**Six-axis floor robot for heavy handling and spot welding**

**Who needs it and why**
- System integrators buy it from us and our dealers for fenced cells in car-body and metalworking plants.
- They need one arm that carries a large gripper or weld gun deep into a workpiece. They install and service it themselves.

**Ratings**
- Payload 165 kg; reach 2,655 mm from the waist axis to the wrist centre.
- Load torque at the wrist: 921 N m in roll and bend, 461 N m at the flange.
- Speeds: 110°/s for waist, shoulder and elbow, 150°/s for wrist roll and bend, 220°/s for the flange.
- The waist covers a full circle; the wrist bends at least 110° each way.

**Limits**
- Mass up to 1,350 kg, liftable by crane.
- Base with its connections within 900 × 700 mm of floor.
- With the wrist straight, the wrist and the front metre of the arm pass a round 400 mm opening.

**Must fit**
- Tool face to ISO 9409-1-125-6-M10.
- Steel floor plate with M20 anchors.
- Separate control cabinet with a 200 V three-phase servo supply.
- Air at 5 bar and control signals for the tool, available on the moving arm.

**Use and safety**
- Dusty halls, 0 to 45 °C.
- It holds its pose when power fails and knows its position afterwards.
- Mechanical stops on the three main axes catch an overrun at full load and speed (ISO 10218-1).
- The cable set can be changed in the cell with the arm standing.

**Volume and supply**
- 3,000 a year.
- We have machining, grinding, gear cutting, sheet-metal work, welding, painting and assembly. Regular suppliers cover forging, iron, aluminium and investment casting, extrusion, moulding, heat treatment, springs, and drive and electrical components.

**Design reasoning**

**1. What 165 kg does to each joint**

The wrist rating places the load 921 / (165 × 9.81) = 0.57 m ahead of the bend axis. At full reach that is 2.91 m from the shoulder, so the payload alone asks 4.7 kN m there. The links bring it to about 9.4 kN m (estimate). At the elbow the payload asks 165 × 9.81 × (1.30 + 0.57) = 3.0 kN m, and the links bring that to about 4.1.

**2. Link lengths that give the reach**

The shoulder stands 312 mm ahead of the waist axis and 670 mm up. The lower arm is 1,075 mm long. The forearm axis runs 225 mm above the elbow, and the wrist is 1,280 mm along it. With the lower arm 76° forward, the reach is 312 + 1,075 sin 76° + √(1,280² + 225²) = 2,655 mm.

One lower arm runs on the left. A fork would need a second bearing where the shoulder motor sits.

**3. Springs carry half the shoulder's load**

Without help the shoulder motor would have to hold 9,400 / 201 = 47 N m, against its 30. A counterweight giving 5.4 kN m at half a metre would weigh 1,100 kg, which breaks the mass limit. So a spring balancer pulls on a 225 mm crank behind the shoulder.

- Three nested springs give 65 N/mm with 160 mm of preload, which is 10.4 kN with the arm upright.
- At 76° the rod is drawn out 211 mm. The force is 24 kN on a 223 mm lever, or 5.4 kN m.
- The shoulder is left with about 4.0 kN m there. Its worst place is about 35° forward with the forearm level, where the springs help less: about 4.7 kN m against a rated 4.9.
- The middle spring is wound left-hand. Each spring has its own step and groove.
- Spherical roller bearings at the three pivots let the turret bend without pinching the rod.

**4. Reducers that are also the joints**

A gearhead with a separate joint bearing would lengthen every joint. Two-stage cycloidal reducers contain main bearings that carry the links.

| Axis | Total ratio | Motor rpm at rated speed | Rated torque, N m |
|---|---|---|---|
| Waist | 151 | 2,770 | 3,600 |
| Shoulder | 201 | 3,690 | 4,900 |
| Elbow | 185 | 3,390 | 3,700 |
| Roll | 120 | 3,000 | 1,000 |
| Bend | 118 | 2,950 | 1,000 |
| Flange | 102 | 3,740 | 600 |

All motors run to 4,000 rpm. At standstill the large ones give 30 N m and the wrist ones 12, so the motors can hold these torques. The waist can peak at 9,000 N m. With about 2,500 kg m² stretched out (estimate), it reaches full speed in 0.53 s.

**5. The waist's centre belongs to the cables**

A motor on the waist axis would force the loom round the outside of a joint that turns full circle. The motor therefore stands to one side. Its 20-tooth pinion drives an 84-tooth gear round a steel tube of 94 mm bore, and the loom rises through that tube.

**6. Wrist motors behind the elbow**

Three 15 kg motors at the wrist would add 45 × 9.81 × 1.3 = 570 N m to the elbow, and set round the 210 mm roll reducer they would need 210 + 2 × 130 = 470 mm, more than the 400 mm opening. They stand on the back of the elbow casing and drive three concentric tubes of 62, 42 and 25 mm outside diameter.

- The outer tube turns the hollow roll reducer.
- The middle tube turns the bend reducer through a bevel pair.
- The inner tube reaches the flange reducer through two bevel pairs and three spur gears.

A shim under each bevel cartridge sets the backlash.

**7. Iron where it must be stiff, aluminium for the long forearm**

Base, turret, lower arm, elbow casing and wrist housings have pockets, ribs and bearing seats in many directions. Welding them from plate would mean many joints and distortion before machining. At 3,000 a year patterns are justified, so they are ductile-iron sand castings.

The forearm is A356-T6, because iron would weigh 2.7 times as much, and the elbow is already short of torque. Its tube is 142 mm outside and 116 inside. At the tube's root the payload bends it by 2.4 kN m, and 2.4 × 10⁶ / 156,000 mm³ = 15 MPa. Washers of 28 mm spread its root bolts' load on the softer metal.

**8. Stops that are spent once**

A fixed dog would take its own width out of the full circle. A sliding stop moves 11° each way before its screws meet the slot ends. In an overrun the screws plough a 3.5 mm web: 2 × 60 kN × 0.262 m × 0.175 rad = 5.5 kJ, against about 4.6 needed.

At the shoulder, rubber takes light touches. Behind each buffer a mild-steel tube with a 3 mm wall folds up in its pocket. At the elbow a cast-nylon ring, 100 mm across, is squashed. All these parts are replaced after an overrun.

**9. One loom, fed in from the rear**

Fifteen lines pass the waist. Most continue in a 60 mm sleeve, in a trough cast into the lower arm's outer face. An open window there would weaken the box section.

The main motor leads end in straight 40 mm plugs, which pass every eye on the way. The base connectors sit on a plate that comes away with the loom. A panel on the elbow casing gives the tool two signal connectors and air. Four D cells keep the encoders' turn counts.

**Making**
- Iron castings: split patterns, 1.3° draft, cores for the hollows. They are milled, with the main reducer seats ground; the shoulder seats are ground in line, and so are the elbow casing's.
- Forearm: cast and heat-treated by the foundry, then turned and bored.
- Gears: 16MnCr5, case-hardened. Spur teeth are hobbed and bevel teeth milled. Splines stay soft, so hardening cannot distort them.
- Drive tubes: 42CrMo4 sold hardened and tempered, broached into a relief at each end.
- Balancer rod, its pins and sleeve: 42CrMo4, turned and ground.
- Box, brackets and clamps: laser-cut and bent sheet. Gaskets: die-cut.
- Bought: motors with brakes and absolute encoders, reducers, bearings, seals, connectors, screws.

**Assembly and service**
1. Fit cable tube, waist reducer and centre gear to the base; lower the turret and bolt it down.
2. Fit the shoulder stops, waist motor, shoulder reducer and motor, then the lower arm.
3. Close the balancer under a press; pin it on with the arm upright.
4. Add elbow casing, elbow motor, nested gears and tubes, wrist motors, forearm and roll reducer.
5. Fit the wrist housing with its shimmed cartridge, then the hand, bend and flange reducers, tool flange and side gears.
6. Feed in the loom, plugs first; fit clamps, box and connector plate.
7. Fill six grease baths, each with a nipple and a drain, and set the zeros with pin gauges.

**Check against the brief**
- Reach: met, 2,655 mm.
- Payload: missed as a continuous hold at the worst place. With the load at its full offset and the forearm level, the elbow needs about 4.1 kN m against 3.7 rated. The 9.25 peak covers it for short times, so the controller limits such poses: it keeps the elbow's mean torque over a work cycle, by the reducer maker's formula, within 3.7. To lift that limit, the elbow must get a larger reducer before release, rated for at least 4.5 kN m, since the 4.1 is an estimate. It weighs more and the shoulder has little in hand, so the balancer must be worked out again.
- Shoulder: not shown. About 4.7 kN m against 4.9 leaves only about 4% in hand by estimate, so the sum must be done again with the finished pieces' weights and the springs' measured rates before release.
- Wrist torque: met, at the flange with 600 N m against 461. In roll and bend, 1,000 against 921 leaves 79 N m for the hand's own weight, which asks about 30 (estimate).
- Speeds: met by motor speed on every axis, at most 3,840 rpm of 4,000 with all wrist axes at full speed.
- Ranges: met, waist ±180°, bend ±125°.
- Mass: met by estimate, 1,170 kg specified against 1,350; the finished pieces may add up to about 1,220, so the first robot must be weighed to confirm it.
- Crane lifting: four M20 threads in the base; to be tested.
- Floor space: about 810 × 622 mm over connectors and battery lid; to be tested with the cabinet's plugs, which have 90 mm left behind.
- Opening: met, about 330 mm across the hand's furthest corners.
- Tool face, M20 anchors, 200 V supply: met, with six M10 threads on 125 mm round an 80 mm pilot, eight 24 mm anchor holes and 200 V motors.
- Tool air and signals: provided at the elbow. The hose bore is only 4 mm, so flow for large grippers is to be tested.
- Heat and dust: to be tested. Main cores bear 42 A in the bundle at 45 °C against 36 A needed.
- Power failure: brakes in all six motors and battery-backed encoders; to be tested.
- Overrun stops: missed at the elbow; all are still to be tested. A shoulder stop, tube and buffer together, takes about 4.2 kJ against 4.1. A warm, moist elbow ring takes about 1.5 against 1.7 and relies on the arm's own give for the rest. Before release the ring must grow in diameter and stand further from the elbow axis, as the casing turns close to its end and inner side. The shoulder tubes need a thicker wall, as mild steel varies by more than their 2% in hand. Both then stop the arm harder, so pin, lugs and castings must be worked out again. The model has none of these changes yet: it still shows the smaller elbow reducer with the present balancer, the 100 mm ring in its present place, and the shoulder tubes with 3 mm walls and their present pin, lugs and castings.
- Cable change with the arm standing: the layout allows it, as the 40 mm plugs pass the 64 mm cable guide; a full change is still to be tried and timed.
- Wrist play, still open: the long wrist gearing leaves about 2 arcmin of play at the flange (estimate). The brief gives no limit, so integrators must be asked what their guns and grippers allow. If it is less, the drive splines need a closer fit.

design.py (build123d, millimetres) builds the pieces and their assembly, and ends with product, the parts list, where each made piece names the folder of its shop programs. Part 1 of 5:

FILE: design.py
"""Six-axis floor robot, 165 kg payload, 2655 mm reach.

Each link has its own frame: x forward, y to the robot's left, z up. Base and turret start on the floor,
the lower arm on J2, the elbow on J3, and the wrist pieces at the wrist centre.
"""
import math
from collections import namedtuple
from functools import cache

from build123d import *


# ---------------------------------------------------------------- kinds of size
# Levels run along the z of an axis plane. A corner is (u, v) or (u, v, radius); in a profile u is a diameter.
Holes = namedtuple("Holes", "axis spots mouth end d thread sink", defaults=(0, None))
Seat = namedtuple("Seat", "axis out mouth steps island", defaults=(0,))  # steps: (diameter, level of its floor), from the mouth in
Rim = namedtuple("Rim", "axis out level plan")  # the outer edge of a milled face; plan: its diameter or outline
Round = namedtuple("Round", "outside inside", defaults=((),))
Teeth = namedtuple("Teeth", "module count start end")
Bevel = namedtuple("Bevel", "module count face")
Key = namedtuple("Key", "shaft width proud")
Bearing = namedtuple("Bearing", "bore outside width")
Spring = namedtuple("Spring", "outer wire coils seat hand")
Housing = namedtuple("Housing", "length screws window")  # of a rectangular connector, along it
Strip = namedtuple("Strip", "path width thickness holes")  # holes: (leg, along it, across, diameter)
Bolting = namedtuple("Bolting", "circle angles size")
Reducer = namedtuple("Reducer", "case flange carrier input case_bolts carrier_bolts seal pins")  # the first four: (diameter, from, to); the last two: (case, carrier)
Motor = namedtuple("Motor", "flange plate body length pilot bolts key shaft_length journal rotor cap plug lead")


def along_x(y=0, z=0):
    return Plane((0, y, z), x_dir=(0, 1, 0), z_dir=(1, 0, 0))


def along_y(x=0, z=0):
    return Plane((x, 0, z), x_dir=(0, 0, 1), z_dir=(0, 1, 0))


def along_z(x=0, y=0):
    return Plane((x, y, 0), x_dir=(1, 0, 0), z_dir=(0, 0, 1))


def radial(level, angle):
    """An axis that points away from z."""
    return Plane(Rot(0, 0, angle) * along_x(0, level).location)


def polar(r, angle, centre=(0, 0)):
    return centre[0] + r * math.cos(math.radians(angle)), centre[1] + r * math.sin(math.radians(angle))


def spaced(count, first=0):
    return tuple(first + 360 * k / count for k in range(count))


def grouped(centres, count, pitch):
    return tuple(c + (k - (count - 1) / 2) * pitch for c in centres for k in range(count))


def ring(circle, angles):
    return [polar(circle / 2, a) for a in angles]


def grid(us, vs):
    return [(u, v) for u in us for v in vs]


def side(corners):
    """Corners given as (x, z), for an axis along y."""
    return [(c[1], c[0], *c[2:]) for c in corners]


def both(half):
    """An outline from its half on the +v side."""
    return [*half, *[(c[0], -c[1], *c[2:]) for c in reversed(half)]]


def oblong(width, height, radius=0, centre=(0, 0)):
    return [(centre[0] + su * width / 2, centre[1] + sv * height / 2, radius) for su, sv in ((1, 1), (-1, 1), (-1, -1), (1, -1))]


def stepped(start, *steps):
    """A profile from its first level and (diameter, end level) of each step."""
    levels = [start, *(end for _, end in steps)]
    return [(d, z) for (d, end), begin in zip(steps, levels) for z in (begin, end)]


def bow(r, start, end):
    """The corner whose rounding is an arc about the origin between two angles."""
    return (*polar(r / math.cos(math.radians(end - start) / 2), (start + end) / 2), r)


def wrap(centre, r, start, end):
    """The corner whose rounding is an arc about a centre, reached clockwise on tangents from two points."""
    ways = [Vector(polar(1, math.degrees(math.atan2(centre[1] - p[1], centre[0] - p[0]) + s * math.asin(r / math.dist(centre, p))))) for p, s in ((start, 1), (end, -1))]
    tip = Vector(start) + ways[0] * ((Vector(end) - Vector(start)).cross(ways[1]).Z / ways[0].cross(ways[1]).Z)
    return tip.X, tip.Y, r


def grown(corners, by):
    """An outline with every side moved outward."""
    ahead = [*corners[1:], corners[0]]
    hand = math.copysign(1, sum(a[0] * b[1] - a[1] * b[0] for a, b in zip(corners, ahead)))
    out = []
    for before, corner, after in zip([corners[-1], *corners], corners, ahead):
        p = Vector(corner[:2])
        a, b = (p - Vector(before[:2])).normalized(), (Vector(after[:2]) - p).normalized()
        p += Vector(a.Y + b.Y, -a.X - b.X) * (hand * by / (1 + a.dot(b)))
        out.append((p.X, p.Y, *[max(r + by * math.copysign(1, hand * a.cross(b).Z), 4) for r in corner[2:] if r]))
    return out


def ring_recess(bore, mouth, out):
    """The step at the mouth of a bore that holds an O-ring round the spigot."""
    return bore + 2 * GROOVE_WIDTH, mouth - out * GROOVE_DEPTH


def tapped(axis, spots, mouth, end, size):
    return Holes(axis, spots, mouth, end, TAP_DRILL[size], size)


def clear(axis, spots, mouth, end, size, sunk=0):
    return Holes(axis, spots, mouth, end, CLEARANCE[size], 0, (HEAD[size] + 2, sunk) if sunk else None)


def bolt_ring(kind, axis, bolts, mouth, end, **more):
    return kind(axis, ring(bolts.circle, bolts.angles), mouth, end, bolts.size, **more)


def pin_hole(axis, bolts, angle, mouth, way):
    """For the spring pin that clocks a bolted face; it stands on the bolt circle."""
    return Holes(axis, ring(bolts.circle, (angle,)), mouth, mouth + way * (CLOCK_PIN.width / 2 + 1), CLOCK_PIN.outside)


def break_out(holes, level, out, first=None, last=None):
    """Where these holes, or a run of them, meet a face that looks this way."""
    return holes._replace(spots=holes.spots[first:last], mouth=level, end=level - out, sink=None)


def zero_hole(axis, mouth):
    """One on each side of a joint: a two-pin gauge drops into both when the axis stands at zero."""
    return Holes(axis, [(0, 0)], mouth, mouth - math.copysign(ZERO_HOLE[1], mouth), ZERO_HOLE[0])


# ---------------------------------------------------------------- standards
PITCH = {4: 0.7, 5: 0.8, 6: 1, 8: 1.25, 10: 1.5, 12: 1.75, 16: 2, 20: 2.5}
TAP_DRILL = {4: 3.3, 5: 4.2, 6: 5, 8: 6.8, 10: 8.5, 12: 10.2, 16: 14, 20: 17.5}
CLEARANCE = {4: 4.5, 5: 5.5, 6: 6.6, 8: 9, 10: 11, 12: 13.5, 16: 17.5}
HEAD = {4: 7, 5: 8.5, 6: 10, 8: 13, 10: 16, 12: 18, 16: 24}  # ISO 4762, all of class 12.9
HEX_KEY = {4: 3, 5: 4, 6: 5, 8: 6, 10: 8, 12: 10, 16: 14}
TAP_RUN = 2.5  # pitches drilled past a thread; every thread is degreased and takes locking compound, those of drains and nipples sealant
DRILL_POINT = 0.5 / math.tan(math.radians(70))  # of the diameter
LEAD_IN, SEAT_REACH = 0.5, 12  # chamfers; a seat is cut clear this far above its mouth
DRAFT_ANGLE = 1.3  # of patterns and core boxes
DRAFT = math.tan(math.radians(DRAFT_ANGLE))
PILOT_PLAY, FLANGE_PLAY, CUP_PRESS, SEAL_PRESS = 0.05, 0.02, 0.04, 0.2  # on the diameter: spigots, tool flange, drawn cups, shaft seals
MAIN_PLAY, MOTOR_PLAY = 0.03, 0.02  # of the J1 to J3 reducers and motors, whose seats are finished in line: an input gear runs within 0.03
RING_PRESS, RING_SLIDE, END_PLAY = 0.02, 0.02, 0.1  # a ring that turns under its load is pressed, a standing one slides
UNIT_GAP = 0.2  # on the diameter, between the parts of a bought unit
DEDENDUM, SOCKET_ADDENDUM = 1.25, 1.15  # in modules
PRESSURE_ANGLE, BACKLASH, SPLINE_PLAY = 20, 0.02, 0.04  # of the module, off each tooth of a pair; no spline is hardened after it is cut
# After hardening a gear shop grinds the spur flanks and laps the bevels in pairs; the programs cut both to their finished size
CORD, GROOVE_WIDTH, GROOVE_DEPTH = 3, 4, 2.4  # O-rings
B6003, B6012, B6908 = Bearing(17, 35, 10), Bearing(60, 95, 18), Bearing(40, 62, 12)
B6804, B6808, B6809, B6904 = Bearing(20, 32, 7), Bearing(40, 52, 7), Bearing(45, 58, 7), Bearing(20, 37, 9)
B6810, B6813, B6814 = Bearing(50, 65, 7), Bearing(65, 85, 10), Bearing(70, 90, 10)
CLOCK_PIN, ZERO_HOLE = Bearing(5, 8, 16), (5, 6)  # ISO 8752 spring pin; diameter and depth
PIVOT_BEARING, EYE_BEARING = Bearing(25, 52, 23), Bearing(30, 62, 25)  # sealed spherical roller bearings 22205 and 22206, C 50 and 66 kN
NECK_NEEDLES, J1_SEAL = Bearing(20, 26, 12), Bearing(105, 130, 12)
J5_SEAL, FOREARM_WASHER, SLIDER_WASHER = Bearing(50, 58, 4), Bearing(13, 28, 4), Bearing(20.1, 28, 1.5)
STOP_BORE, STOP_SLEEVE = 40, Bearing(39.95, 100, 34)  # the J3 buffer is cast nylon; an overrun squashes it, and it is then renewed
STOP_BEAD, STOP_SINK = 41, 2.5  # a bead on the pin's end, in the buffer's countersink, keeps it on when it swells; a new one snaps over
J3_BUFFER = Round(stepped(0, (STOP_SLEEVE.outside, STOP_SLEEVE.width)), [*stepped(0, (STOP_SLEEVE.bore, STOP_SLEEVE.width - STOP_SINK)), (STOP_SLEEVE.bore + 2 * STOP_SINK, STOP_SLEEVE.width)])
STOP_PIN = Round([*stepped(0, (STOP_BORE - 0.1, 6), (STOP_BORE + 0.04, 104)), *stepped(104.5, (STOP_BEAD, 106))])
STOP_PIN_HOLE = tapped(along_z(), [(0, 0)], STOP_PIN.outside[-1][1], 90, 10)  # for a puller
X, Y, Z = along_x(), along_y(), along_z()

# ---------------------------------------------------------------- axes and pose
SHOULDER = (312, 670)  # x, z
ARM_LENGTH, FOREARM_RISE, FOREARM_LENGTH, HAND_LENGTH = 1075, 225, 1280, 215
J2_POSE, J3_POSE = -28, 22  # lower arm from upright, forearm from level
J2_RANGE, ELBOW_RANGE, J5_RANGE = (-60, 76), (-79, 170), 125  # the elbow from square
PIVOT, CRANK, BALANCER_Y = (-312, 670), 225, 220
J2_AXIS, J3_AXIS, PIVOT_AXIS, CRANK_AXIS = along_y(*SHOULDER), along_y(0, ARM_LENGTH), along_y(*PIVOT), along_y(-CRANK)
J4_AXIS = along_x(0, FOREARM_RISE)

# ---------------------------------------------------------------- motors and reducers
MAIN_PLUG, WRIST_PLUG, SIGNAL_PLUG, PLUG_THREAD = (56, 52, 48), (26, 34, 20), (18, 26, 12), 8  # diameter, length, thread
LARGE = Motor(174, 20, 170, 225, 114.3, Bolting(200, spaced(4, 45), 12), Key(35, 10, 3), 60, 40, 100, 92, MAIN_PLUG, 17)
SMALL = Motor(130, 14, 126, 210, 110, Bolting(145, spaced(4, 45), 8), Key(24, 8, 3), 45, 30, 72, 76, WRIST_PLUG, 12)
PILOT_HEIGHT, COLLAR_HEIGHT, CAP_HEIGHT, CAP_WALL, MOTOR_SEAL = 5, 7, 38, 3, 116
FRONT_BEARING, REAR_BEARING, BRAKE_ROOM = (-22, -8), (62, 76), (10, 56)  # from the flange; the other two from the back
SOCKET_LEVEL, SOCKET_SIDE, SOCKET_HEIGHT = 35, {LARGE: 4, SMALL: 8}, 10
PLUG_ELBOW, PLUG_TURNS = (34, 38, 32), {"J1": 90, "J2": 180}  # the main plugs' outlet: diameter, reach, level; which way it points
LEAD_PLUG = (40, 44, 28)  # the angled plugs stay on their motors; the loom ends in these straight ones, which pass every eye on its way
PLUG_OUTLET = along_x(0, PLUG_ELBOW[2]).offset(PLUG_ELBOW[1])
DRAW_SCREW, DRAW_DEPTH = 10, 28  # in the end of each motor shaft
RATIO = {"J1": 36, "J2": 201, "J3": 185, "J4": 60, "J5": 60, "J6": 51}  # of the reducers alone
RV1 = Reducer((392, 178, 266), (456, 218, 248), (350, 180, 278), (148, 186, 296),
              Bolting(426, spaced(24, 7.5), 12), Bolting(312, grouped((90, 210, 330), 4, 11), 16), (396, 276), (0, 30))
RV2 = Reducer((320, 50, 170), (370, 72, 102), (275, 52, 190), (58, -33, 110),
              Bolting(346, spaced(24, 7.5), 12), Bolting(236, grouped((90, 210, 330), 11, 10), 12), (322, 205), (0, 30))
RV3 = Reducer((270, 164, 236), (316, 200, 226), (232, 166, 282), (58, 57, 215),
              Bolting(296, spaced(16, 11.25), 12), Bolting(198, grouped((60, 180, 300), 9, 12), 12), (272, 168), (0, 0))
RV4 = Reducer((170, -300, -252), (210, -290, -256), (158, -298, -240), (65, -304, -244),
              Bolting(192, spaced(16, 11.25), 8), Bolting(140, spaced(16, 11.25), 8), (172, 116), (0, 0))
RV5 = Reducer((160, -122, -56), (206, -117, -105), (120, -124, -48), (30, -112, -47),
              Bolting(188, spaced(16, 11.25), 8), Bolting(94, grouped((0, 180), 6, 25), 10), (164, 108), (180, 90))  # the carrier's bolts grip 3200 N m
RV6 = Reducer((148, 130, 188), (196, 134, 150), (118, 131, 195), (24, 130, 180),
              Bolting(168, grouped((47, 133, 227, 313), 3, 12), 8), Bolting(100, spaced(12, 15), 8), (149, 0), (195, 30))
RV6_FLATS, INPUT_BOLT = 180, 133  # the draw bolts of the J2 and J3 input gears bear this far from the motor's collar
RV6_CAP, CAP_PRESS = Bearing(23, 25, 8), 0.1  # DIN 443; it shuts the carrier's bore, through which an anvil backs the input while the bevel gear is pressed on
RV4_PORTS = [tapped(radial(-273, angle), [(0, 0)], RV4.flange[0] / 2, 87, size) for angle, size in ((157.5, 10), (202.5, 12))]  # grease in and out

# ---------------------------------------------------------------- base
BASE_PLAN = both([(340, 160, 14), (262, 166, 30), (172, 254, 30), (166, 300, 14), (-166, 300, 14), (-172, 254, 30), (-262, 166, 30), (-330, 158, 12)])
BASE_ROOM = both([(322, 142, 12), (254, 148, 40), (154, 246, 40), (149, 282, 12), (-149, 282, 12), (-154, 246, 40), (-254, 148, 40), (-318, 140, 12)])
BASE_SKIRT, BASE_TOP, BASE_ROOF = 10, 168, 148  # the pattern parts at the skirt, where the plans are given
FOOT_PLAN, FOOT_HEIGHT = [(345, 152, 6), (345, 305, 30), (156, 305, 6), (156, 250, 20), (256, 152, 20)], 45
FOOT_NOTCH = [(321, 152), (321, 168), (345, 168, 6)]  # the rear feet leave room for the connector box
FEET = [[(sx * x, sy * y, *r) for x, y, *r in plan] for sx, plan in ((1, FOOT_PLAN), (-1, FOOT_PLAN[1:] + FOOT_NOTCH)) for sy in (1, -1)]
ANCHORS = [(sx * x, sy * y) for sx, sy in grid((1, -1), (1, -1)) for x, y in ((280, 226), (234, 272))]
ANCHOR_HOLE, ANCHOR_SPOT, ANCHOR_SINK = 24, 42, 2  # for M20
BASE_BOSS = [(104, 140), (440, 140, 10), (520, 150), (520, 167), (468, 176, 12), (464, 218), (384, 218), (385, 204), (402, 198),
             (400, 157, 10), (166, 157), (160, 160), (105, 160)]
BASE_RIB, BASE_RIB_ANGLES, BASE_RIB_WIDTH = [(90, 150), (91, 120), (200, 60), (288, 40), (288, 150)], (45, 135, 225, 315), 17
UPSTAND, UPSTAND_TOP, BOX_SEAT = both([(-283, 160, 10), (-344, 160, 10)]), 212, both([(-324, 161), (-348, 161, 4)])
BOX_SEAT_CORE = both([(BOX_SEAT[0][0], 190), (-385, 190, 10)])  # it moulds the box's seat square
REAR_BOSS, REAR_BOSS_PLAN = (-318, 0, 252), (59, 100, 12)  # x, y and top; it holds the stop pin
DATUM_PAD, DRAIN_BOSS = (345, 40, 80), (-10, 190, 44, 246)  # the grease way passes between two of the reducer's bolts
HARNESS_WINDOW = both([(142, 90, 12), (32, 90, 12)])  # z, y
BATTERY_AXIS, BASE_SIDE, BATTERY_CASE, BATTERY_DEPTH, BATTERY_LID = along_y(-100, 88), 300, 78, 62, (104, 114, 12)
CELL, CELL_SPOTS = (33, 61), grid((-18, 18), (-18, 18))  # size D
BOX_BACK, BOX_DEPTH, BOX_SIZE, BOX_MIDDLE, SHEET = -432, 108, (326, 210), 112, 2
BOX_FRONT, BOX_SCREW_DEPTH, BOX_SCREW_PITCH = 80, 96, 120
BOX_GASKET, EARTH_WINDOW = (184, 304, 6), (24, 72, 6, (68, -36))  # up and across from the box's middle; the foam is squeezed to 4
BOX_OPENING, BOX_PLATE, BOX_PLATE_SHEET = (272, 164, 12), (316, 204, 8), 3  # the plate carries the connectors, and is wired with the loom
BOX_PLATE_SCREWS = [*grid((-147, -49, 49, 147), (-92, 92)), *grid((-147, 147), (0,))]
BOX_SECTION = both([(BOX_DEPTH, BOX_SIZE[0] / 2), (0, BOX_SIZE[0] / 2, 2 * SHEET)])
BOX_RIMS = [Rim(Y, s, s * BOX_SIZE[1] / 2, BOX_SECTION) for s in (1, -1)]  # the inner edges lie in the weld
BOX_PLATE_RIMS = [Rim(Z, out, level, oblong(*BOX_PLATE)) for out, level in ((-1, 0), (1, BOX_PLATE_SHEET))]
ENTRY_WINDOW, ENTRY_LIP, ENTRY_DEPTH = (76, 168, 12, (-26, 0)), 3, 12
BOX_CONNECTORS, AIR_INLET = (-60, 0, 60), (110, 46)
# Where each lead leaves its connector and passes the entry block, across and up from the box's middle
POWER_PINS = [(BOX_CONNECTORS[k] + u, v) for k, u, v in ((0, 0, -40), (0, 0, -12), (1, 0, -46), (1, -8, -26), (1, 8, -26), (1, 0, -8))]
SIGNAL_PINS = [(BOX_CONNECTORS[2] + u, v) for u, v in grid((-6, 6), (-46, -35, -24, -13))]
BATTERY_PIN, EARTH_PIN, HOSE_WAY = (BOX_CONNECTORS[2], -2), (BOX_CONNECTORS[1], 44), (76, -8)
SIZE_24B, SIZE_10B = Housing(140, 130, 112), Housing(93, 83, 65)  # EN 175301-801 bulkhead housings
CONNECTOR_WIDTH, CONNECTOR_HEIGHT, CONNECTOR_SCREWS, CONNECTOR_WINDOW = 43, 29, 32, 35
CLAMP_PAD, CLAMP_PITCH, CLAMP_HEIGHT = (56, 136), 106, 57  # a clamp squeezes the 60 mm sleeve by 3
# Three clamps hold the twisting length: all leads in the base, those of J3 to J6 on the deck, those of J1 and J2 over the tube
BRACKET_SEAT, BRACKET_SEAT_PLAN = (-300, 0, 139.5), (18, 76, 4)  # a rib behind the window; the clamp comes in on its bracket with the loom
DECK_CLAMP, MAST_FOOT, CLAMP_BUSH = (36, 200), along_z(-94, 12).rotated((0, 0, -20)), Bearing(49, 62.6, 54)
TUBE_LINER = Round(stepped(-14, (94.2, 0), (102, 5)), [(88, -14), (88, 2), (94, 5)])  # keeps the leads off both rims
TUBE_SPIGOT = 112
LIFTING_BOSS = (40, 120)  # under the roof: diameter, level
BASE_SEATS = [Seat(Z, 1, 218, [(470, RV1.flange[1]), (RV1.case[0], 199)]), Seat(Z, 1, 160, [(170, 160), ring_recess(TUBE_SPIGOT, 160, 1), (TUBE_SPIGOT, 138)]),
              Seat(along_z(*REAR_BOSS[:2]), 1, REAR_BOSS[2], [(STOP_BORE, 166)])]
BASE_HOLES = {
    "reducer": bolt_ring(tapped, Z, RV1.case_bolts, 218, 194),
    "anchor": Holes(Z, ANCHORS, FOOT_HEIGHT, 0, ANCHOR_HOLE, 0, (ANCHOR_SPOT, ANCHOR_SINK)),
    # Four M20 eyebolts outside the turret's deck, slung from a spreader, bear 860 kg each at 45 degrees
    "front lifting": tapped(Z, grid((308,), (-132, 132)), BASE_TOP, 135, 20), "rear lifting": tapped(Z, grid((-318,), (-128, 128)), UPSTAND_TOP, 179, 20),
    "lashing": tapped(Z, [*grid((290,), (-70, 70)), *grid((-100,), (-258, 258))], BASE_TOP, BASE_ROOF - 4, 12),  # to tie the arm down, and for the milling fixture
    "dowels": Holes(Z, [(318, -274), (-318, 274)], 0, 20, 16),  # they find the floor plate's pins again
    "side": tapped(Y, side(grid((146,), (78, 140))), -BASE_SIDE, -286, 10),
    "pin": pin_hole(Z, RV1.case_bolts, RV1.pins[0], RV1.flange[1], -1), "zero": zero_hole(along_y(0, 205), -233),
    "tube": tapped(Z, ring(136, spaced(4, 45)), 160, 148, 6),
    "bracket": tapped(along_x(0, BRACKET_SEAT[2] - 12), grid((-16, 16), (0,)), BRACKET_SEAT[0], -278, 8),
    "earth": tapped(along_x(BOX_CONNECTORS[0], 180), [(0, 0)], BOX_SEAT[1][0], -334, 6),  # left bare of paint
    "battery": tapped(BATTERY_AXIS, grid((-49, 49), (0,)), BASE_SIDE, 288, 5),
    "drain": tapped(along_y(*DRAIN_BOSS[:2]), [(0, 0)], DRAIN_BOSS[3], 224, 12),
    "grease way": Holes(along_y(*DRAIN_BOSS[:2]), [(0, 0)], DRAIN_BOSS[3], 196, 6),
    **{f"box {s}": tapped(along_y(BOX_BACK + BOX_SCREW_DEPTH, BOX_MIDDLE), ring(BOX_SCREW_PITCH, (0, 180)), 161 * s, 147 * s, 6) for s in (1, -1)}}
# The rims and mouths of each casting are the cut edges that stay open to the hand. They are chamfered
SOLE_RIMS, BASE_RIM = [Rim(Z, -1, 0, grown(plan, -DRAFT * BASE_SKIRT)) for plan in FEET], Rim(*BASE_SEATS[0][:3], BASE_BOSS[5][0])
BASE_MOUTHS = {**{name: BASE_HOLES[name] for name in ("anchor", "front lifting", "rear lifting", "lashing", "dowels")},
               "anchor top": break_out(BASE_HOLES["anchor"], FOOT_HEIGHT - ANCHOR_SINK, 1), "anchor sole": break_out(BASE_HOLES["anchor"], 0, -1),
               "lashing exits": break_out(BASE_HOLES["lashing"], BASE_ROOF, -1),
               "lower side": break_out(BASE_HOLES["side"], -298.5, -1, 0, 1), "upper side": break_out(BASE_HOLES["side"], -297, -1, 1),
               "cable way": Holes(Z, [(0, 0)], BASE_BOSS[0][1], BASE_SEATS[1].mouth, TUBE_SPIGOT)}
CABLE_TUBE = Round(stepped(148, (TUBE_SPIGOT - PILOT_PLAY, 160), (150, 168), (107, 344), (J1_SEAL.bore, 388)), stepped(148, (94, 388)))
CABLE_TUBE_HOLES = Holes(Z, BASE_HOLES["tube"].spots, 168, 160, 7)  # ISO 273 coarse

# ---------------------------------------------------------------- turret
J1_GEAR_TEETH, J1_PINION_TEETH = Teeth(3, 84, 296, 320), Teeth(3, 20, 158, 186)
J1_CENTRES = J1_GEAR_TEETH.module * (J1_GEAR_TEETH.count + J1_PINION_TEETH.count) / 2
J1_MOTOR_AXIS, J1_MOTOR_FACE, J2_MOTOR_FACE = along_z(0, -J1_CENTRES), 480, -40
J1_GEAR = Round(stepped(296, (258, 320)), stepped(296, (120, 308), (214, 320)))
J1_GEAR_HOLES, J1_SLEEVE = clear(Z, ring(135, spaced(8)), 308, 296, 6), (112, 302)
J1_PINION = Round(stepped(COLLAR_HEIGHT, (59, 45), (60.01, 49.85), (57, 52), (60.01, 70), (68, 76), (50, 158), (66, 186)),
                  stepped(COLLAR_HEIGHT, (35, 66), (11, 175), (18, 186)))
J1_PINION_BEARING, J1_CIRCLIP, J1_KEY_RELIEF = 52, Bearing(57, 68, 2), (42.5, 58, 64)  # DIN 471; where the slotting tool runs out
DECK, WALL_SPLIT = (360, 385), 44  # the pattern parts under the deck; the cores of the shoulder and arch meet at this y
TURRET_FOOT = [(270, 272), (368, 272), (372, 362), (440, 362), (446, 272), (570, 272), (569, 297, 6), (480, 298, 10), (474, 364), (266, 364)]
DECK_PLAN = [(365, -94, 20), (365, 98, 30), (256, 160, 60), (150, 332, 40), (150, 400, 10), (-240, 400, 10), (-244, -110, 60), (-130, -262, 30), (130, -262, 30), (236, -134, 60)]
GUSSET, GUSSET_WIDTH, GUSSET_ANGLES = [(228, 294), (266, 294), (316, 364), (228, 364)], 21, (-11, 7, 25, 90, 134)
STRUT, STRUT_ANGLES = [(228, 294), (274, 294), (408, 352), (409, 364), (228, 364)], (72, 114)  # under the bracket
RIB, RIB_ANGLES = [(228, 294), (274, 294), (248, 364), (228, 364)], (205, 243, 297, 325)
HOUSING = [(0, -40), (300, -40), (340, 20, 8), (450, 20, 16), (451, WALL_SPLIT), (448, 117, 3), (303, 117), (300, 44), (290, -10, 28), (0, -10)]
COLLAR = [(243, -100), (322, -100), (344, 24), (310, 24), (296, -36), (240, -36)]
COLLAR_SLOPE = [(-24, 860), (-88, 600), (-96, 380), (-140, 380), (-140, 860)]  # y, z
SADDLE, SADDLE_Y = [(146, 370), (358, 370), (446, 566), (312, 600), (146, 640)], (-92, 110)
SADDLE_POCKET, SADDLE_POCKET_Y = [(190, 388, 10), (332, 388, 10), (354, 436, 10), (190, 470, 10)], (-160, 84)
SADDLE_CORE, SADDLE_CORE_Y, SADDLE_SPLIT = [(193, 400, 8), (330, 400, 8), (398, 530, 8), (193, 560, 8)], (-70, 16), -27
FLUTE = [(100, -7), (181, -7, 28), (184, -130), (100, -130)]  # room for the key over two turret bolts
ARCH = [(-240, 370), (-244, 424), (-288, 428, 10), (-288, 560, 20), (-376, 668, 52), (-296, 796, 20), (10, 796), (130, 730), (130, 370)]
ARCH_WINDOW, ARCH_Y = [(-168, 380), (-168, 738, 90), (84, 738, 70), (84, 620), (140, 520), (140, 380)], (29, 59)
BRACKET, BRACKET_Y = [(-236, 364), (-236, 492, 60), wrap(PIVOT, 54, (-236, 492), (98, 556)), (98, 556, 14), (98, 364)], (381, 411)  # at the pivot; it thickens to its foot
BRACKET_FOOT, BRACKET_FOOT_Z, PIVOT_BOSS, PIVOT_PAD = [(160, 368, 10), (160, 416, 10), (-243, 416, 10), (-243, 368, 10)], (346, 390), 92, 3
BRACKET_RIB, BRACKET_RIB_X, BRACKET_RIB_WIDTH = [(50, 380), (390, 380), (390, 462), (50, 464)], -220, 20  # ties the bracket to the arch, under the balancer
STOP_ANGLES, STOP_RADIUS, STOP_Y, J2_BUFFER = (-43, 154), 260, (72, 45), (46, 12, 8)
# Each J2 buffer stands on a mild steel crush tube, whose foot bears on the floor of a pocket in the lug. The buffer takes a slow touch;
# in an overrun the tube's thin waist folds up in the pocket before the arm reaches the lug, and the tube is renewed
STOP_FACE, STOP_FLOOR, STOP_POCKET, STOP_CHAMFER = -16, -54, 54, 2  # along the buffer's axis: the lug's face, the pocket's floor; its diameter and mouth
TUBE_FOOT, TUBE_WAIST, TUBE_HEAD, TUBE_BORE, TUBE_PLAY = 8, (36, 58), 66, 30, 0.2  # levels from the floor; the waist with its diameter
CRUSH_TUBE = Round(stepped(0, (STOP_POCKET - TUBE_PLAY, TUBE_FOOT), TUBE_WAIST, (J2_BUFFER[0], TUBE_HEAD)), stepped(0, (TUBE_BORE, TUBE_WAIST[1]), (J2_BUFFER[2], TUBE_HEAD)))
STOP_SET_SCREW, STOP_SET_LEVEL = (6, 10), 4.5  # from the right, on the tube's foot; it only keeps the tube in
FRONT_FACE, REAR_FACE = (polar(STOP_FACE, a + 90 * s, SHOULDER) for a, s in zip(STOP_ANGLES, (1, -1)))
FRONT_STOP = [polar(212, STOP_ANGLES[0], FRONT_FACE), (*polar(318, STOP_ANGLES[0], FRONT_FACE), 10), (360, 392), (360, 470)], (30, 114)
REAR_STOP = [polar(212, STOP_ANGLES[1], REAR_FACE), (*polar(312, STOP_ANGLES[1], REAR_FACE), 8), (-4, 742, 10), (106, 630)], (10, 71)
REAR_CHEEK = [REAR_STOP[0][0], (*polar(292, STOP_ANGLES[1], REAR_FACE), 8), (42, 716, 20), (106, 660)], (80,)  # the pocket's left wall, ahead of the balancer's sweep
PEDESTAL, PEDESTAL_BORE = both([(90, 90, 30), (-90, 90, 30)]), [(0, 289), (76, 289), (84, 480), (0, 480)]
PEDESTAL_WAIST, PEDESTAL_TOP = both([(70, 84, 30), (-70, 84, 30)]), 30
PINION_BOSS, EYE_BOSS = 104, (322, 66, 44, 899)
BRACKET_PAD, ARCH_PAD = ((-120, 524), (56, 90)), ((-245, 768), (40, 90))  # for equipment: middle; height, length
STOP_AXES = [Plane((x, y, z), x_dir=(0, 1, 0), z_dir=(-s * math.sin(math.radians(a)), 0, s * math.cos(math.radians(a))))
             for a, y, s in zip(STOP_ANGLES, STOP_Y, (1, -1)) for x, z in [polar(STOP_RADIUS, a, SHOULDER)]]
STOP_SET_AXES = [along_y(p.X, p.Z) for axis in STOP_AXES for p in [axis.offset(STOP_FLOOR + STOP_SET_LEVEL).origin]]
PIVOT_FACES = (BRACKET_Y[1] + PIVOT_PAD, ARCH_Y[0] - PIVOT_PAD)
SLIDER_RADII, SLIDER_ANGLE, SLIDER_NOSE, SLIDER_FILLET, SLIDER_THICKNESS = (229, 295), 46, (372, 22), 10, 15
SLIDER_TRACK, SLIDER_SCREW_ANGLES, SLIDER_TRAVEL, SLIDER_PLAY = 262, (-18, 18), 11, 0.5
CRUSH_WEB, CRUSH_TRAVEL = 3.5, 11
CRUSH_GROOVE = SLIDER_SCREW_ANGLES[1] + SLIDER_TRAVEL + CRUSH_TRAVEL  # it runs through both slots and on past them, and leaves the web on the turret's side
SHOULDER_SCREW, SHOULDER_SINK = stepped(-47, (16, -25), (19.97, 0), (30, 14)), 8  # ISO 7379; its shoulder stands in the turret, and takes the shear
SLIDER_SLOT = SHOULDER_SCREW[2][0] + SLIDER_PLAY
SLIDER_HOLDS = clear(Z, [polar(r, a) for r, a in grid((239, 285), (-44, 44))], 0, SLIDER_THICKNESS, 6)  # for the milling fixture
TURRET_SEATS = [Seat(Z, -1, 272, [(RV1.carrier[0], 278)], TURRET_FOOT[0][0] - 2), Seat(Z, -1, DECK[0], [(J1_SEAL.outside, 372), (112, 387)]),
                Seat(J1_MOTOR_AXIS, 1, J1_MOTOR_FACE, [(236, J1_MOTOR_FACE), (LARGE.pilot, 472), (B6012.outside + 4, 432), (B6012.outside + RING_SLIDE, 408)]),
                Seat(J2_AXIS, 1, 117, [(380, RV2.flange[1]), (RV2.case[0], 46)], 298),
                Seat(J2_AXIS, -1, J2_MOTOR_FACE, [(236, J2_MOTOR_FACE), (LARGE.pilot, -8)]),
                Seat(PIVOT_AXIS, 1, PIVOT_FACES[0], [(104, PIVOT_FACES[0]), (40, 377)]),
                Seat(PIVOT_AXIS, -1, PIVOT_FACES[1], [(104, PIVOT_FACES[1]), (40, 63)])]
PIVOT_BOLTS = Bolting(68, spaced(4, 45), 6)
TURRET_HOLES = {
    "waist": bolt_ring(clear, Z, RV1.carrier_bolts, DECK[1], 278, sunk=22),
    "J1 motor": bolt_ring(tapped, J1_MOTOR_AXIS, LARGE.bolts, J1_MOTOR_FACE, 460),
    "J2 motor": bolt_ring(tapped, J2_AXIS, LARGE.bolts, J2_MOTOR_FACE, -22),
    "reducer": bolt_ring(tapped, J2_AXIS, RV2.case_bolts, 72, 48),
    "left pivot": bolt_ring(tapped, PIVOT_AXIS, PIVOT_BOLTS, PIVOT_FACES[0], 398),
    "right pivot": bolt_ring(tapped, PIVOT_AXIS, PIVOT_BOLTS, PIVOT_FACES[1], 42),
    "deck": tapped(Z, [(190, 225), (60, 335), (-60, 335), (-205, 320), *ring(400, (60, 120, 180, 215, 325))], DECK[1], DECK[0] - 4, 8),  # for equipment, and the milling fixture
    "arch": tapped(Y, side(grid((-270, -220, -150, -20), (768,))), PIVOT_FACES[1], ARCH_Y[1] + 4, 8),  # for equipment, and the milling fixture
    "saddle": tapped(Y, side(grid((215, 305), (415,))), SADDLE_POCKET_Y[1], SADDLE_Y[1] + 4, 8),  # for the milling fixture
    "arch leg": tapped(Y, side([(-265, 554), (-190, 457)]), ARCH_Y[0], 45, 8),
    "bracket pad": tapped(along_y(*BRACKET_PAD[0]), grid((6,), (-25, 25)), PIVOT_FACES[0], 398, 8), "spare guide": tapped(Y, side(grid((24,), (438, 494))), BRACKET_Y[1], 393, 8),
    "J1 pin": pin_hole(Z, RV1.carrier_bolts, RV1.pins[1], RV1.carrier[2], 1), "J2 pin": pin_hole(J2_AXIS, RV2.case_bolts, RV2.pins[0], RV2.flange[1], -1),
    "J1 zero": zero_hole(along_y(0, 282), -285), "J2 zero": zero_hole(along_x(96, SHOULDER[1]), SHOULDER[0] + 225),
    "guide": tapped(Y, side(grid((70,), (438, 494))), BRACKET_Y[1], 393, 8),
    "slider": tapped(Z, ring(2 * SLIDER_TRACK, SLIDER_SCREW_ANGLES), 272, 302, 16),
    "slider shoulders": Holes(Z, ring(2 * SLIDER_TRACK, SLIDER_SCREW_ANGLES), 272, 282, TAP_DRILL[16], 0, (20, SHOULDER_SINK)),
    "mast": tapped(MAST_FOOT, grid((12,), (-16, 16)), DECK[1], 369, 8),
    "clamp": tapped(along_z(*DECK_CLAMP), ring(CLAMP_PITCH, (0, 180)), DECK[1], 371, 6),
    "eyebolt": tapped(along_z(*EYE_BOSS[:2]), [(0, 0)], EYE_BOSS[3], 881, 12),
    "J1 nipple": tapped(along_y(0, 396), [(0, 0)], -J1_CENTRES - 84, -226, 10),
    "J1 grease way": Holes(along_y(0, 396), [(0, 0)], -J1_CENTRES - 84, -190, 6),
    "J2 nipple": tapped(along_y(SHOULDER[0], 774), [(0, 0)], J2_MOTOR_FACE, -6, 10),
    **{name: tapped(axis, [(0, 0)], span[0], y - STOP_POCKET / 2 + 2, STOP_SET_SCREW[0])
       for name, axis, (_, span), y in zip(("front stop", "rear stop"), STOP_SET_AXES, (FRONT_STOP, REAR_STOP), STOP_Y)}}
PEDESTAL_RIM, PIVOT_RIMS = Rim(*TURRET_SEATS[2][:3], grown(PEDESTAL, -DRAFT * PEDESTAL_TOP)), [Rim(*seat[:3], PIVOT_BOSS) for seat in TURRET_SEATS[-2:]]
FOOT_RIM = Rim(Z, -1, *reversed(TURRET_FOOT[5]))
TURRET_MOUTHS = {**{name: TURRET_HOLES[name] for name in ("waist", "deck", "arch", "arch leg", "bracket pad", "spare guide", "eyebolt", "J1 zero", "front stop", "rear stop")},
                 "arch wall": break_out(TURRET_HOLES["arch"], ARCH_Y[0], -1, 2), "arch exits": break_out(TURRET_HOLES["arch"], ARCH_Y[1], 1),
                 "saddle exits": break_out(TURRET_HOLES["saddle"], SADDLE_Y[1], 1), "deck exits": break_out(TURRET_HOLES["deck"], DECK[0], -1, 0, 4)}

# ---------------------------------------------------------------- lower arm
HUB_RADIUS, HEAD_RADIUS, ARM_EDGE, ARM_WALL = 190, 162, 24, 9
ARM_PARTING = 230  # the rows give the arm's width there
GATE_FLAT = 56  # on the hub's end, where the gate is milled off
BARREL_ANGLES = (10, 20, 35, 50, 70)
ARM_ROWS = [  # z, x from and to, y from and to
    *[(-z, -x, x, 94 + z / 20, 268 - z / 8) for a in BARREL_ANGLES for z, x in [polar(HUB_RADIUS, a)]],
    (0, -190, 190, 94, 268), (60, -180, 189, 93, 283), (120, -148, 188, 90, 301), (180, -104, 187, 86, 320), (250, -70, 186, 86, 341),
    (330, -57, 185, 96, 354), (400, -53, 185, 110, 358), (580, -50, 184, 157, 358), (720, -52, 183, 195, 358), (800, -66, 181, 203, 356),
    (880, -96, 177, 205, 349), (960, -132, 171, 210, 340), (1020, -155, 166, 213, 334), (1075, -162, 162, 214, 329),
    *[(ARM_LENGTH + z, -x, x, 214, 329 - z / 32) for a in reversed(BARREL_ANGLES) for z, x in [polar(HEAD_RADIUS, a)]]]
HUB_RELIEF, HEAD_RELIEF = [(0, 0), (473, 0), (468, 122, 4), (0, 122)], [(0, 150), (404, 150), (388, 242, 10), (0, 242)]
HUB_SCOOP = [(0, 240), (192, 240, 4), (200, 232), (280, 232), (376, 352), (0, 352)]
HEAD_SCOOP = [(0, 326), (158, 326, 4), (166, 318), (246, 318), (290, 362), (0, 362)]
HUB_POCKET, HEAD_POCKET = [(0, 110), (334, 110), (330, 182, 8), (196, 182), (192, 196), (0, 196)], [(0, 230), (244, 230), (240, 274), (160, 274), (156, 288), (0, 288)]
HUB_KEEP, HEAD_KEEP = [(0, 0), (502, 0), (496, 136), (366, 136, 20), (356, 300), (420, 370), (0, 370)], [(0, 150), (504, 150), (500, 238), (416, 256), (300, 256, 20), (310, 370), (0, 370)]
LUG = [polar(226, 39), (*polar(318, 39), 8), (*polar(326, 56), 120), (*polar(326, 73), 120), (*polar(320, 88), 8), polar(226, 88), polar(236, 63)], (22, 130)
# Four fingers of the arm's core hollow the lug from inside; the webs between them carry the arm's wall across it
LUG_WELLS, LUG_WELL = ring(554, grouped((64,), 4, 11.5)), [(0, 38), (42, 38, 4), (48, 160, 10), (20, 205, 6), (0, 205)]
LUG_BLEND = [(246, 168, 30), (196, 250, 120), (176, 300), (100, 300)]  # x, y
EAR, EAR_Y, EYE_ROOM = [(-150, -96), (-294, 0, 42), (-130, 120)], ((199, 173), (241, 267)), 96  # each from the slot outward
EAR_ROOT = (320, 380)  # left solid
SLEEVE, ARM_FACE = 60, 362
ARM_WINDOW = [(24, 318, 30), (104, 318, 30), (100, 826, 30), (8, 826, 30)]
COVER_MIDDLE, COVER_SIZE, COVER_SCREWS = (52, 524), (152, 252), grid((-102, 102), (-62, 64))
COVER_PAD, PAD_ROOT = oblong(COVER_SIZE[1] + 4, COVER_SIZE[0] + 4, 10), 14  # a pad's outline is given this far under its face
UPPER_CLAMP, CLAMP_LEAN = (44, 862), 25  # the lower clamp leans, and aims the sleeve under the cover's edge
CLAMP_BEDS = [Plane(Pos(68, 351, 280) * Rot(CLAMP_LEAN, 0, 0) * Y.location), along_y(*UPPER_CLAMP).offset(ARM_FACE)]
# The harness lies in a cast trough, so the arm stays a closed box. Its core hangs by three prints, which leave round holes in the trough's floor.
BED_POCKET = [(-4, 318, 8), (-4, 244, 8), (140, 244, 8), (140, 318, 8)]  # x, z
TROUGH_FLOOR, TROUGH_WALL, TROUGH_RAMP, CORE_HOLES, CORE_HOLE = 284, 12, (660, 836), ((64, 376), (60, 540), (57, 730)), 46
ARM_BOSS = (22, 22)
CRANK_BOLTS, CRANK_BORE = Bolting(56, spaced(3, -12), 6), 38
J3_STOP_RADIUS, J3_STOP_ANGLE = 245, -85  # the buffer meets the inlet hood one way, and the casing's lug the other
J3_STOP = Seat(along_y(*polar(J3_STOP_RADIUS, J3_STOP_ANGLE, (0, ARM_LENGTH))), -1, 200, [(STOP_BORE, 272)])
J3_STOP_POST = [(0, 200), (74, 200, 2), (76, 212), (44, 351), (0, 351)]  # from wall to wall
ARM_SEATS = [Seat(Y, -1, 182, [(RV2.carrier[0], 190)], 192), Seat(J3_AXIS, -1, 274, [(RV3.carrier[0], 282)], 156),
             Seat(Y, 1, 232, [(268, 230)], 204), Seat(J3_AXIS, 1, 318, [(230, 316)], 170), Seat(CRANK_AXIS, 1, EAR_Y[1][1], [(82, 265), (CRANK_BORE, 171)])]
ARM_HOLES = {
    "hub": bolt_ring(clear, Y, RV2.carrier_bolts, 230, 190), "head": bolt_ring(clear, J3_AXIS, RV3.carrier_bolts, 316, 282),
    "hub drain": tapped(Y, [(74, 6)], 240, 192, 12), "head drain": tapped(J3_AXIS, [(60, 16)], 326, 284, 12),
    "crank": bolt_ring(tapped, CRANK_AXIS, CRANK_BOLTS, 265, 249),
    "cover": tapped(along_y(*COVER_MIDDLE), COVER_SCREWS, ARM_FACE, 342, 6),
    **{name: tapped(bed, ring(CLAMP_PITCH, (90, 270)), 0, -14, 6) for name, bed in zip(("lower clamp", "upper clamp"), CLAMP_BEDS)},
    "bosses": tapped(Y, side(grid((-32, 142), (378, 670))), ARM_FACE + 3, 353, 8), "spare clamps": tapped(Y, side(grid((121,), (340, 368, 780, 808))), 358, 342, 6),
    "J2 pin": pin_hole(Y, RV2.carrier_bolts, RV2.pins[1], RV2.carrier[2], 1), "J3 pin": pin_hole(J3_AXIS, RV3.carrier_bolts, RV3.pins[1], RV3.carrier[2], 1),
    "J2 zero": zero_hole(along_x(150, 0), HUB_RADIUS), "J3 zero": zero_hole(along_z(0, 270), ARM_LENGTH + 160)}
COVER_RIM, BOLT_FACE_RIMS = Rim(along_y(*COVER_MIDDLE), 1, ARM_FACE, grown(COVER_PAD, -DRAFT * PAD_ROOT)), [Rim(*seat[:3], seat.island) for seat in ARM_SEATS[2:4]]
ARM_MOUTHS = {"bosses": ARM_HOLES["bosses"], **{f"spare clamp {k}": break_out(ARM_HOLES["spare clamps"], y, 1, k, k + 1) for k, y in enumerate((355, 357, 357, 355.5))}}

# ---------------------------------------------------------------- balancer, along its own axis from the pivot
CRANK_PIN_AT = polar(CRANK, 180 - J2_POSE, SHOULDER)
PIN_REACH = math.dist(CRANK_PIN_AT, PIVOT)
CAN_BACK, CAN_FRONT, CAN_PLATE, TRUNNION, TRUNNION_FACE = -185, 305, 30, 84, 157
CAN = [(80, -185), (196, -185, 30), (290, -146, 40), (290, 305), (270, 305), (270, -142, 30), (192, -169, 20), (80, -169)]
TRUNNION_PAD, PIVOT_SEAT = 132, PIVOT_BEARING.outside - RING_PRESS  # inside the can
# Sideways the rod's eye is set from the outer ear's milled face. The can follows it between the pins' shoulders, which are set from the turret's milled pads.
CAN_FLOAT = 0.5  # a side
CAN_RIM = 38
CAN_FLANGE = both([(145, 90, 30), (90, 145, 30), (-90, 145, 30), (-145, 90, 30)])
CAN_BOLTS, GUIDE_BOLTS, CAN_LID_BOLTS = Bolting(298, grouped(spaced(4, 45), 2, 22), 12), Bolting(80, spaced(4, 45), 8), Bolting(110, spaced(4, 45), 8)

CAN_SEATS = [Seat(Z, 1, CAN_FRONT, [(342, CAN_FRONT)], 256), *[Seat(Y, s, s * TRUNNION_FACE, [(88, s * TRUNNION_FACE), (PIVOT_SEAT, s * (TRUNNION_FACE - PIVOT_BEARING.width)), (45, s * 126)]) for s in (1, -1)]]
CAN_HOLES = {"front": bolt_ring(tapped, Z, CAN_BOLTS, CAN_FRONT, 281), "lid": bolt_ring(tapped, Z, CAN_LID_BOLTS, CAN_BACK, -166)}
CAN_CORNERS = [(1.01 * x, 1.01 * y, r) for x, y, r in CAN_FLANGE]
CAN_RIDGE = CAN_CORNERS[0][0] + DRAFT * CAN_CORNERS[0][1]
CAN_RIMS = [Rim(*CAN_SEATS[0][:3], [(CAN_RIDGE, 0), *CAN_CORNERS[:4], (-CAN_RIDGE, 0), *CAN_CORNERS[4:]]), *[Rim(*seat[:3], TRUNNION) for seat in CAN_SEATS[1:]]]
CAN_LID = (136, 3)
CAN_BOSS = (120, -59, 36, -98)  # x, z, diameter, face
PLATE_HOLES = {"can": bolt_ring(clear, Z, CAN_BOLTS, CAN_PLATE, 0), "guide": bolt_ring(tapped, Z, GUIDE_BOLTS, CAN_PLATE, -3),
               "jacking": tapped(Z, ring(CAN_BOLTS.circle, spaced(4, 45)), CAN_PLATE, -3, 8)}
PLATE_SEAT, PLATE_RIM = Seat(Z, 1, CAN_PLATE, [(60, -0.5)]), Rim(Z, 1, CAN_PLATE, CAN_FLANGE)
ROD_WIPER, WIPER_AT, GUIDE_CHAMBER = Bearing(44.6, 52, 4), 17, (48, -44, -20)  # the chamber is packed with grease
ROD_GUIDE = Round(stepped(-80, (60 - PILOT_PLAY, 30), (98, 38)), stepped(-80, (45, WIPER_AT), (ROD_WIPER.outside, 38)))
ROD_GUIDE_HOLES = bolt_ring(clear, Z, GUIDE_BOLTS, 38, 30)
# Three nested springs give 65 N/mm: 10.4 kN with the arm upright, 24 kN and 5.4 kN m at full reach. J2 is left 4.7 kN m at most.
# They are ground flat, shot-peened and preset, and bear 660 to 770 MPa of shear at full reach.
# The middle one is wound left-hand. Each stands on its own step of the piston and in its own groove of the plate.
SPRINGS = {"Outer": Spring(254, 22, 6.75, -527, "right"), "Middle": Spring(198, 18, 8.25, -519, "left"), "Inner": Spring(150, 14, 10.75, -511, "right")}  # seats from the crank pin
SPRING_PRELOAD, SPRING_PLAY, SPRING_SINK = 160, 2, 12
SPRING_GROOVES = [(s.outer + SPRING_PLAY, s.outer - 2 * s.wire - SPRING_PLAY) for s in SPRINGS.values()]
ROD = Round(stepped(-569, (33, -538), (30, -532), (35.96, -497), (44.9, -70)), stepped(-132, (28, -115), (30, -70)))
PISTON = Round(stepped(-539, *zip([SPRING_GROOVES[0][0], *(bore for _, bore in SPRING_GROOVES)], [*(s.seat for s in SPRINGS.values()), -497])),
               stepped(-539, (36, -497)))
ROD_NUT, ROD_END = (33, 50, 26), (30, 86, 35, 110)  # M33 x 2; thread, eye, width, length
EYE_NECK, EYE_SEAT, EYE_LIP, EYE_RELIEF = (34, 12), EYE_BEARING.outside - RING_PRESS, 55, (27, 5)  # neck and its fillet; behind the thread
EYE_CIRCLIP, EYE_GROOVE = Bearing(54, 65, 2), 2.2  # DIN 472
EYE_SHANK = Round(stepped(-ROD_END[3], (ROD_END[0], ROD.outside[-1][1] - EYE_RELIEF[1]), (EYE_RELIEF[0], ROD.outside[-1][1])))
EYE_BORE = Seat(Y, 1, ROD_END[2] / 2, [(EYE_SEAT, -EYE_BEARING.width / 2), (EYE_LIP, -ROD_END[2] / 2 - 0.5)])
PIVOT_SHOULDER = BALANCER_Y + TRUNNION_FACE + CAN_FLOAT - PIVOT_FACES[0]
PIVOT_PIN = Round(stepped(PIVOT_SHOULDER - 25, (PIVOT_BEARING.bore - RING_SLIDE, PIVOT_SHOULDER), (31, PIVOT_SHOULDER + 2.5), (39.96, 0), (90, 10)))
# A bolt through the crank pin draws the sleeve, and clamps the inner ring between the two without bending the ears
CRANK_SHOULDER = BALANCER_Y + EYE_BEARING.width / 2 - ARM_HOLES["crank"].mouth
CRANK_PIN = Round(stepped(-82, (EYE_BEARING.bore - RING_SLIDE, CRANK_SHOULDER), (CRANK_BORE - 0.03, 0), (74, 10)), stepped(-82, (13, 10)))
CRANK_SLEEVE = Round(stepped(-104, (CRANK_BORE - 0.03, CRANK_SHOULDER - EYE_BEARING.width)), stepped(-104, (12, -84), (30.02, CRANK_SHOULDER - EYE_BEARING.width)))
PIVOT_PIN_HOLES, CRANK_PIN_HOLES = (bolt_ring(clear, Z, bolts, 10, 0, sunk=6) for bolts in (PIVOT_BOLTS, CRANK_BOLTS))

# ---------------------------------------------------------------- elbow casing and forearm
CENTRE_TEETH, PINION_TEETH, WRIST_MODULE = 56, 28, 2
WRIST_CENTRES = WRIST_MODULE * (CENTRE_TEETH + PINION_TEETH) / 2
MOTOR_ANGLES, SOCKET_ANGLES = {"J4": 218, "J5": 90, "J6": 322}, {"J1": 180, "J2": 270, "J3": 270, "J4": 180, "J5": 180, "J6": 90}
MOTOR_SPOTS = {j: polar(WRIST_CENTRES, a, (0, FOREARM_RISE)) for j, a in MOTOR_ANGLES.items()}
WRIST_MOTOR_FACE, CASING_FRONT, J3_MOTOR_FACE, PANEL_FACE = 135, 275, 50, 266
CASING_PARTING = 158  # the side outlines are given there; a core fills the shadow of the gearbox, from its middle plane
MOTOR_PLATE = [(142, 101), (142, 234), (68, 330, 20), (68, 376, 16), (0, 378), (-68, 376, 16), (-68, 330, 20), (-134, 244, 20), (-134, 107, 16)]
GEARBOX = [(113, 98), (122, 196, 60), (82, 286, 80), (40, 362, 44), (0, 363), (-40, 362, 44), (-82, 286, 80), (-122, 196, 60), (-113, 98, 30)]
GEAR_ROOM, GEAR_ROOM_X = [(102, 122, 24), (108, 194, 48), (70, 280, 66), (32, 348, 32), (-32, 348, 32), (-70, 280, 66), (-108, 194, 48), (-102, 122, 24)], (160, 243)
ROOT_FLANGE, ROOT_SPIGOT, ROOT_BOLTS = 280, 150, Bolting(248, spaced(12, 15), 12)
ROOT_WEB, ROOT_WEB_X, ROOT_WEB_WIDTH = [(60, 101), (155, 101), (120, 190), (60, 190)], 249, 21  # it carries the flange down to the junction box, ahead of the harness
JUNCTION_SIDE, JUNCTION_Y = [(130, 112, 12), (263, 112, 12), (263, -104, 16), (70, -202, 12), (70, -120, 12), (130, -60, 12)], (-96, 162)
JUNCTION_FRONT, JUNCTION_PLAN = [(-110, 120), (-110, -114), (170, -194), (170, 120)], [(280, -110), (280, 170), (60, 170), (60, 150), (137, 126, 20), (141, -110)]
JUNCTION_ROOM, JUNCTION_ROOM_Y = [(149, 100, 12), (251, 100, 12), (251, -92, 12), (149, -110, 12)], (-84, 150)
PANEL_MIDDLE, PANEL_SIZE, PANEL_SHEET, PANEL_SCREWS, PANEL_WINDOW = (14, 10), (216, 136), 4, grid((-98, 98), (-58, 58)), (176, 104)
PANEL_PAD = oblong(PANEL_SIZE[0] + 4, PANEL_SIZE[1] + 4, 10)
PANEL_CONNECTORS, PANEL_SOCKETS = (12, 62), grid((-70, -34), (-26, 26))
HARNESS_INLET, HARNESS_OUTLET = (201, 150, 68), (190, 0, 68)
INLET_SEAL, INLET_SEAL_AT = Bearing(59, 70, 12), 100  # the outlet's is as large, with a hole for each lead
SIDE_PADS, SIDE_PAD, CENTRE_BOSS = grid((211,), (-56, 56)), (24, 60, 5), (52, 166)
INLET_HOOD = [(156, 111, 10), (260, 111, 10), (260, 27, 10), (170, 27, 10)], 196  # its underside stops the elbow before the forearm reaches the lower arm
ELBOW_RIB = [(164, 60, 8), (164, 238, 6), (112, 238, 30), (62, 184, 60), (-10, 160, 8), (20, 140, 8), (100, 108, 8), (136, 60, 8)], (138, 162)
ELBOW_CUP = [(0, 50), (176, 50), (200, 72), (204, 137, 4), (330, 137, 14), (338, CASING_PARTING), (380, CASING_PARTING), (378, 198, 3), (330, 198), (326, 200), (252, 200), (250, 160), (176, 158, 12), (172, 76, 8), (0, 76)]
J3_PLATE = both([(92, 92, 32), (-92, 92, 32)]), 140
ELBOW_LUG = [polar(166, 58), (*polar(266, 80), 8), (*polar(266, 89), 8), polar(166, 89)], (146, 196)
ELBOW_WEB, ELBOW_WEB_Z, ELBOW_WEB_WIDTH = [(80, 60), (112, 56), (146, 6), (146, 145), (80, 145)], (-54, 54), 19
SHELF_PAD, SHELF_SCREWS = [(170, 306, 8), (232, 306, 8), (232, 352, 8), (170, 352, 8)], side(grid((185, 217), (336,)))
CASING_SEATS = [Seat(Y, 1, 200, [(328, RV3.flange[1]), (RV3.case[0], 161)], 248), Seat(Y, -1, J3_MOTOR_FACE, [(236, J3_MOTOR_FACE), (LARGE.pilot, 78)]),
                Seat(J4_AXIS, 1, CASING_FRONT, [(284, CASING_FRONT), ring_recess(ROOT_SPIGOT, CASING_FRONT, 1), (ROOT_SPIGOT, 241)]),
                Seat(J4_AXIS, 1, CENTRE_BOSS[1], [(B6804.outside + RING_SLIDE, 156)]),
                *[Seat(along_x(*spot), -1, WRIST_MOTOR_FACE, [(SMALL.pilot, 145), (66, 162)]) for spot in MOTOR_SPOTS.values()]]
CASING_HOLES = {
    "reducer": bolt_ring(tapped, Y, RV3.case_bolts, 200, 177), "J3 motor": bolt_ring(tapped, Y, LARGE.bolts, J3_MOTOR_FACE, 69),
    "forearm": bolt_ring(tapped, J4_AXIS, ROOT_BOLTS, CASING_FRONT, 252),
    **{f"{j} motor": bolt_ring(tapped, along_x(*spot), SMALL.bolts, WRIST_MOTOR_FACE, 148) for j, spot in MOTOR_SPOTS.items()},
    "rim": tapped(Y, ring(354, grouped((270,), 5, 35)), 198, 155, 8), "ties": tapped(X, grid((-62, 24), (-30, 36)), 100, 156, 8),  # for the milling fixture
    "panel": tapped(along_x(*PANEL_MIDDLE), PANEL_SCREWS, PANEL_FACE, 252, 6), "shelf": tapped(Y, SHELF_SCREWS, 116, 98, 8),
    "J3 nipple": tapped(along_x(105, 0), [(0, 0)], -108, -82, 10), "gear nipple": tapped(along_z(200, 0), [(0, 0)], 366, 341, 10),
    "gear drain": tapped(along_y(200, 173), [(0, 0)], -126, -98, 12),
    "pads": tapped(Y, [(z, x + s * 18) for x, z in SIDE_PADS for s in (1, -1)], JUNCTION_Y[0] - SIDE_PAD[2], -92, 6),
    "left side": tapped(Y, side([(232, -38)]), JUNCTION_Y[1], 156, 5), "hood": tapped(Y, side([(230, 100)]), INLET_HOOD[1], 186, 5),
    "J3 pin": pin_hole(Y, RV3.case_bolts, RV3.pins[0], RV3.flange[1], -1), "forearm pin": pin_hole(J4_AXIS, ROOT_BOLTS, 0, CASING_FRONT, -1),
    "zero": zero_hole(along_z(0, 184), 190)}
CASING_RIMS = {"J3 motor": Rim(*CASING_SEATS[1][:3], grown(J3_PLATE[0], -DRAFT * (J3_PLATE[1] - J3_MOTOR_FACE))), "forearm": Rim(*CASING_SEATS[2][:3], ROOT_FLANGE),
               "panel": Rim(along_x(*PANEL_MIDDLE), 1, PANEL_FACE, grown(PANEL_PAD, -DRAFT * PAD_ROOT))}
CASING_MOUTHS = {**{name: CASING_HOLES[name] for name in ("rim", "pads", "left side", "hood")}, "rim exits": break_out(CASING_HOLES["rim"], CASING_PARTING, -1)}
GREASE_BOSS = 30
# The foundry heat-treats the forearm to T6, 165 MPa of yield or more: its M8 threads, 21 long, bear 73 MPa of shear, and its washer seats 148.
# The forearm's pattern parts along its axis, so the end faces that stay as cast are coned; the turned bolt face ends at a low collar
FOREARM = [(72, 228), (114, 230), (116, 263.5), (ROOT_SPIGOT - PILOT_PLAY - 2, 265), (ROOT_SPIGOT - PILOT_PLAY, 266), (ROOT_SPIGOT - PILOT_PLAY, 275), (ROOT_FLANGE, 275), (ROOT_FLANGE, 297, 2),
           (206, 297), (206, 305, 2), (188, 307.5, 12), (158, 340, 60), (142, 384, 150), (142, 930, 30), (162, 944, 10), (180, 956.5, 4), (210, 958, 3), (210, 990)]
FOREARM_ROOM = [(130, 990), (116, 934, 30), (116, 384), (130, 338, 30), (164, 295, 6), (104, 293), (100, 300), (72, 299)]
FOREARM_BOSSES, FOREARM_BOSS = (425, 595, 765), [(0, 60), (60, 60), (34, 85, 3), (0, 85)]
SHAFT_SEALS = {"J4": (Bearing(65, 80, 8), 285), "J5": (Bearing(40, 47, 4), 286), "J6": (Bearing(20, 28, 4), 198)}  # on each centre gear, and its level
FOREARM_SEATS = [Seat(X, -1, 229, [(B6814.outside + RING_SLIDE, 271), (B6813.outside + RING_SLIDE, 283), (80, 293)]),
                 Seat(X, 1, 990, [(214, 990), (RV4.case[0], 978)], 124)]
FOREARM_HOLES = {"root": bolt_ring(clear, X, ROOT_BOLTS, 297, 275), "tip": bolt_ring(tapped, X, RV4.case_bolts, 990, 966.5),
                 "eyebolts": tapped(Z, grid(FOREARM_BOSSES, (0,)), 85, 68, 10), "vent": tapped(along_y(944), [(0, 0)], -88, -56, 8),
                 "root pin": pin_hole(X, ROOT_BOLTS, 0, CASING_FRONT, 1), "tip pin": pin_hole(X, RV4.case_bolts, RV4.pins[0], 990, -1), "zero": zero_hole(along_z(978), 105)}
FOREARM_MOUTHS = [FOREARM_HOLES[name] for name in ("eyebolts", "vent", "zero")]

# ---------------------------------------------------------------- wrist drive: gears and shafts
# J4's gear runs on two bearings in the forearm, J5's on two in J4's, and J6's between one in J5's and one in the casing.
# All six outer rings slide, and a wave spring behind the last holds the stack against the forearm's shoulder.
CENTRE_FACES = {"J4": (208, 224), "J5": (188, 204), "J6": (168, 184)}
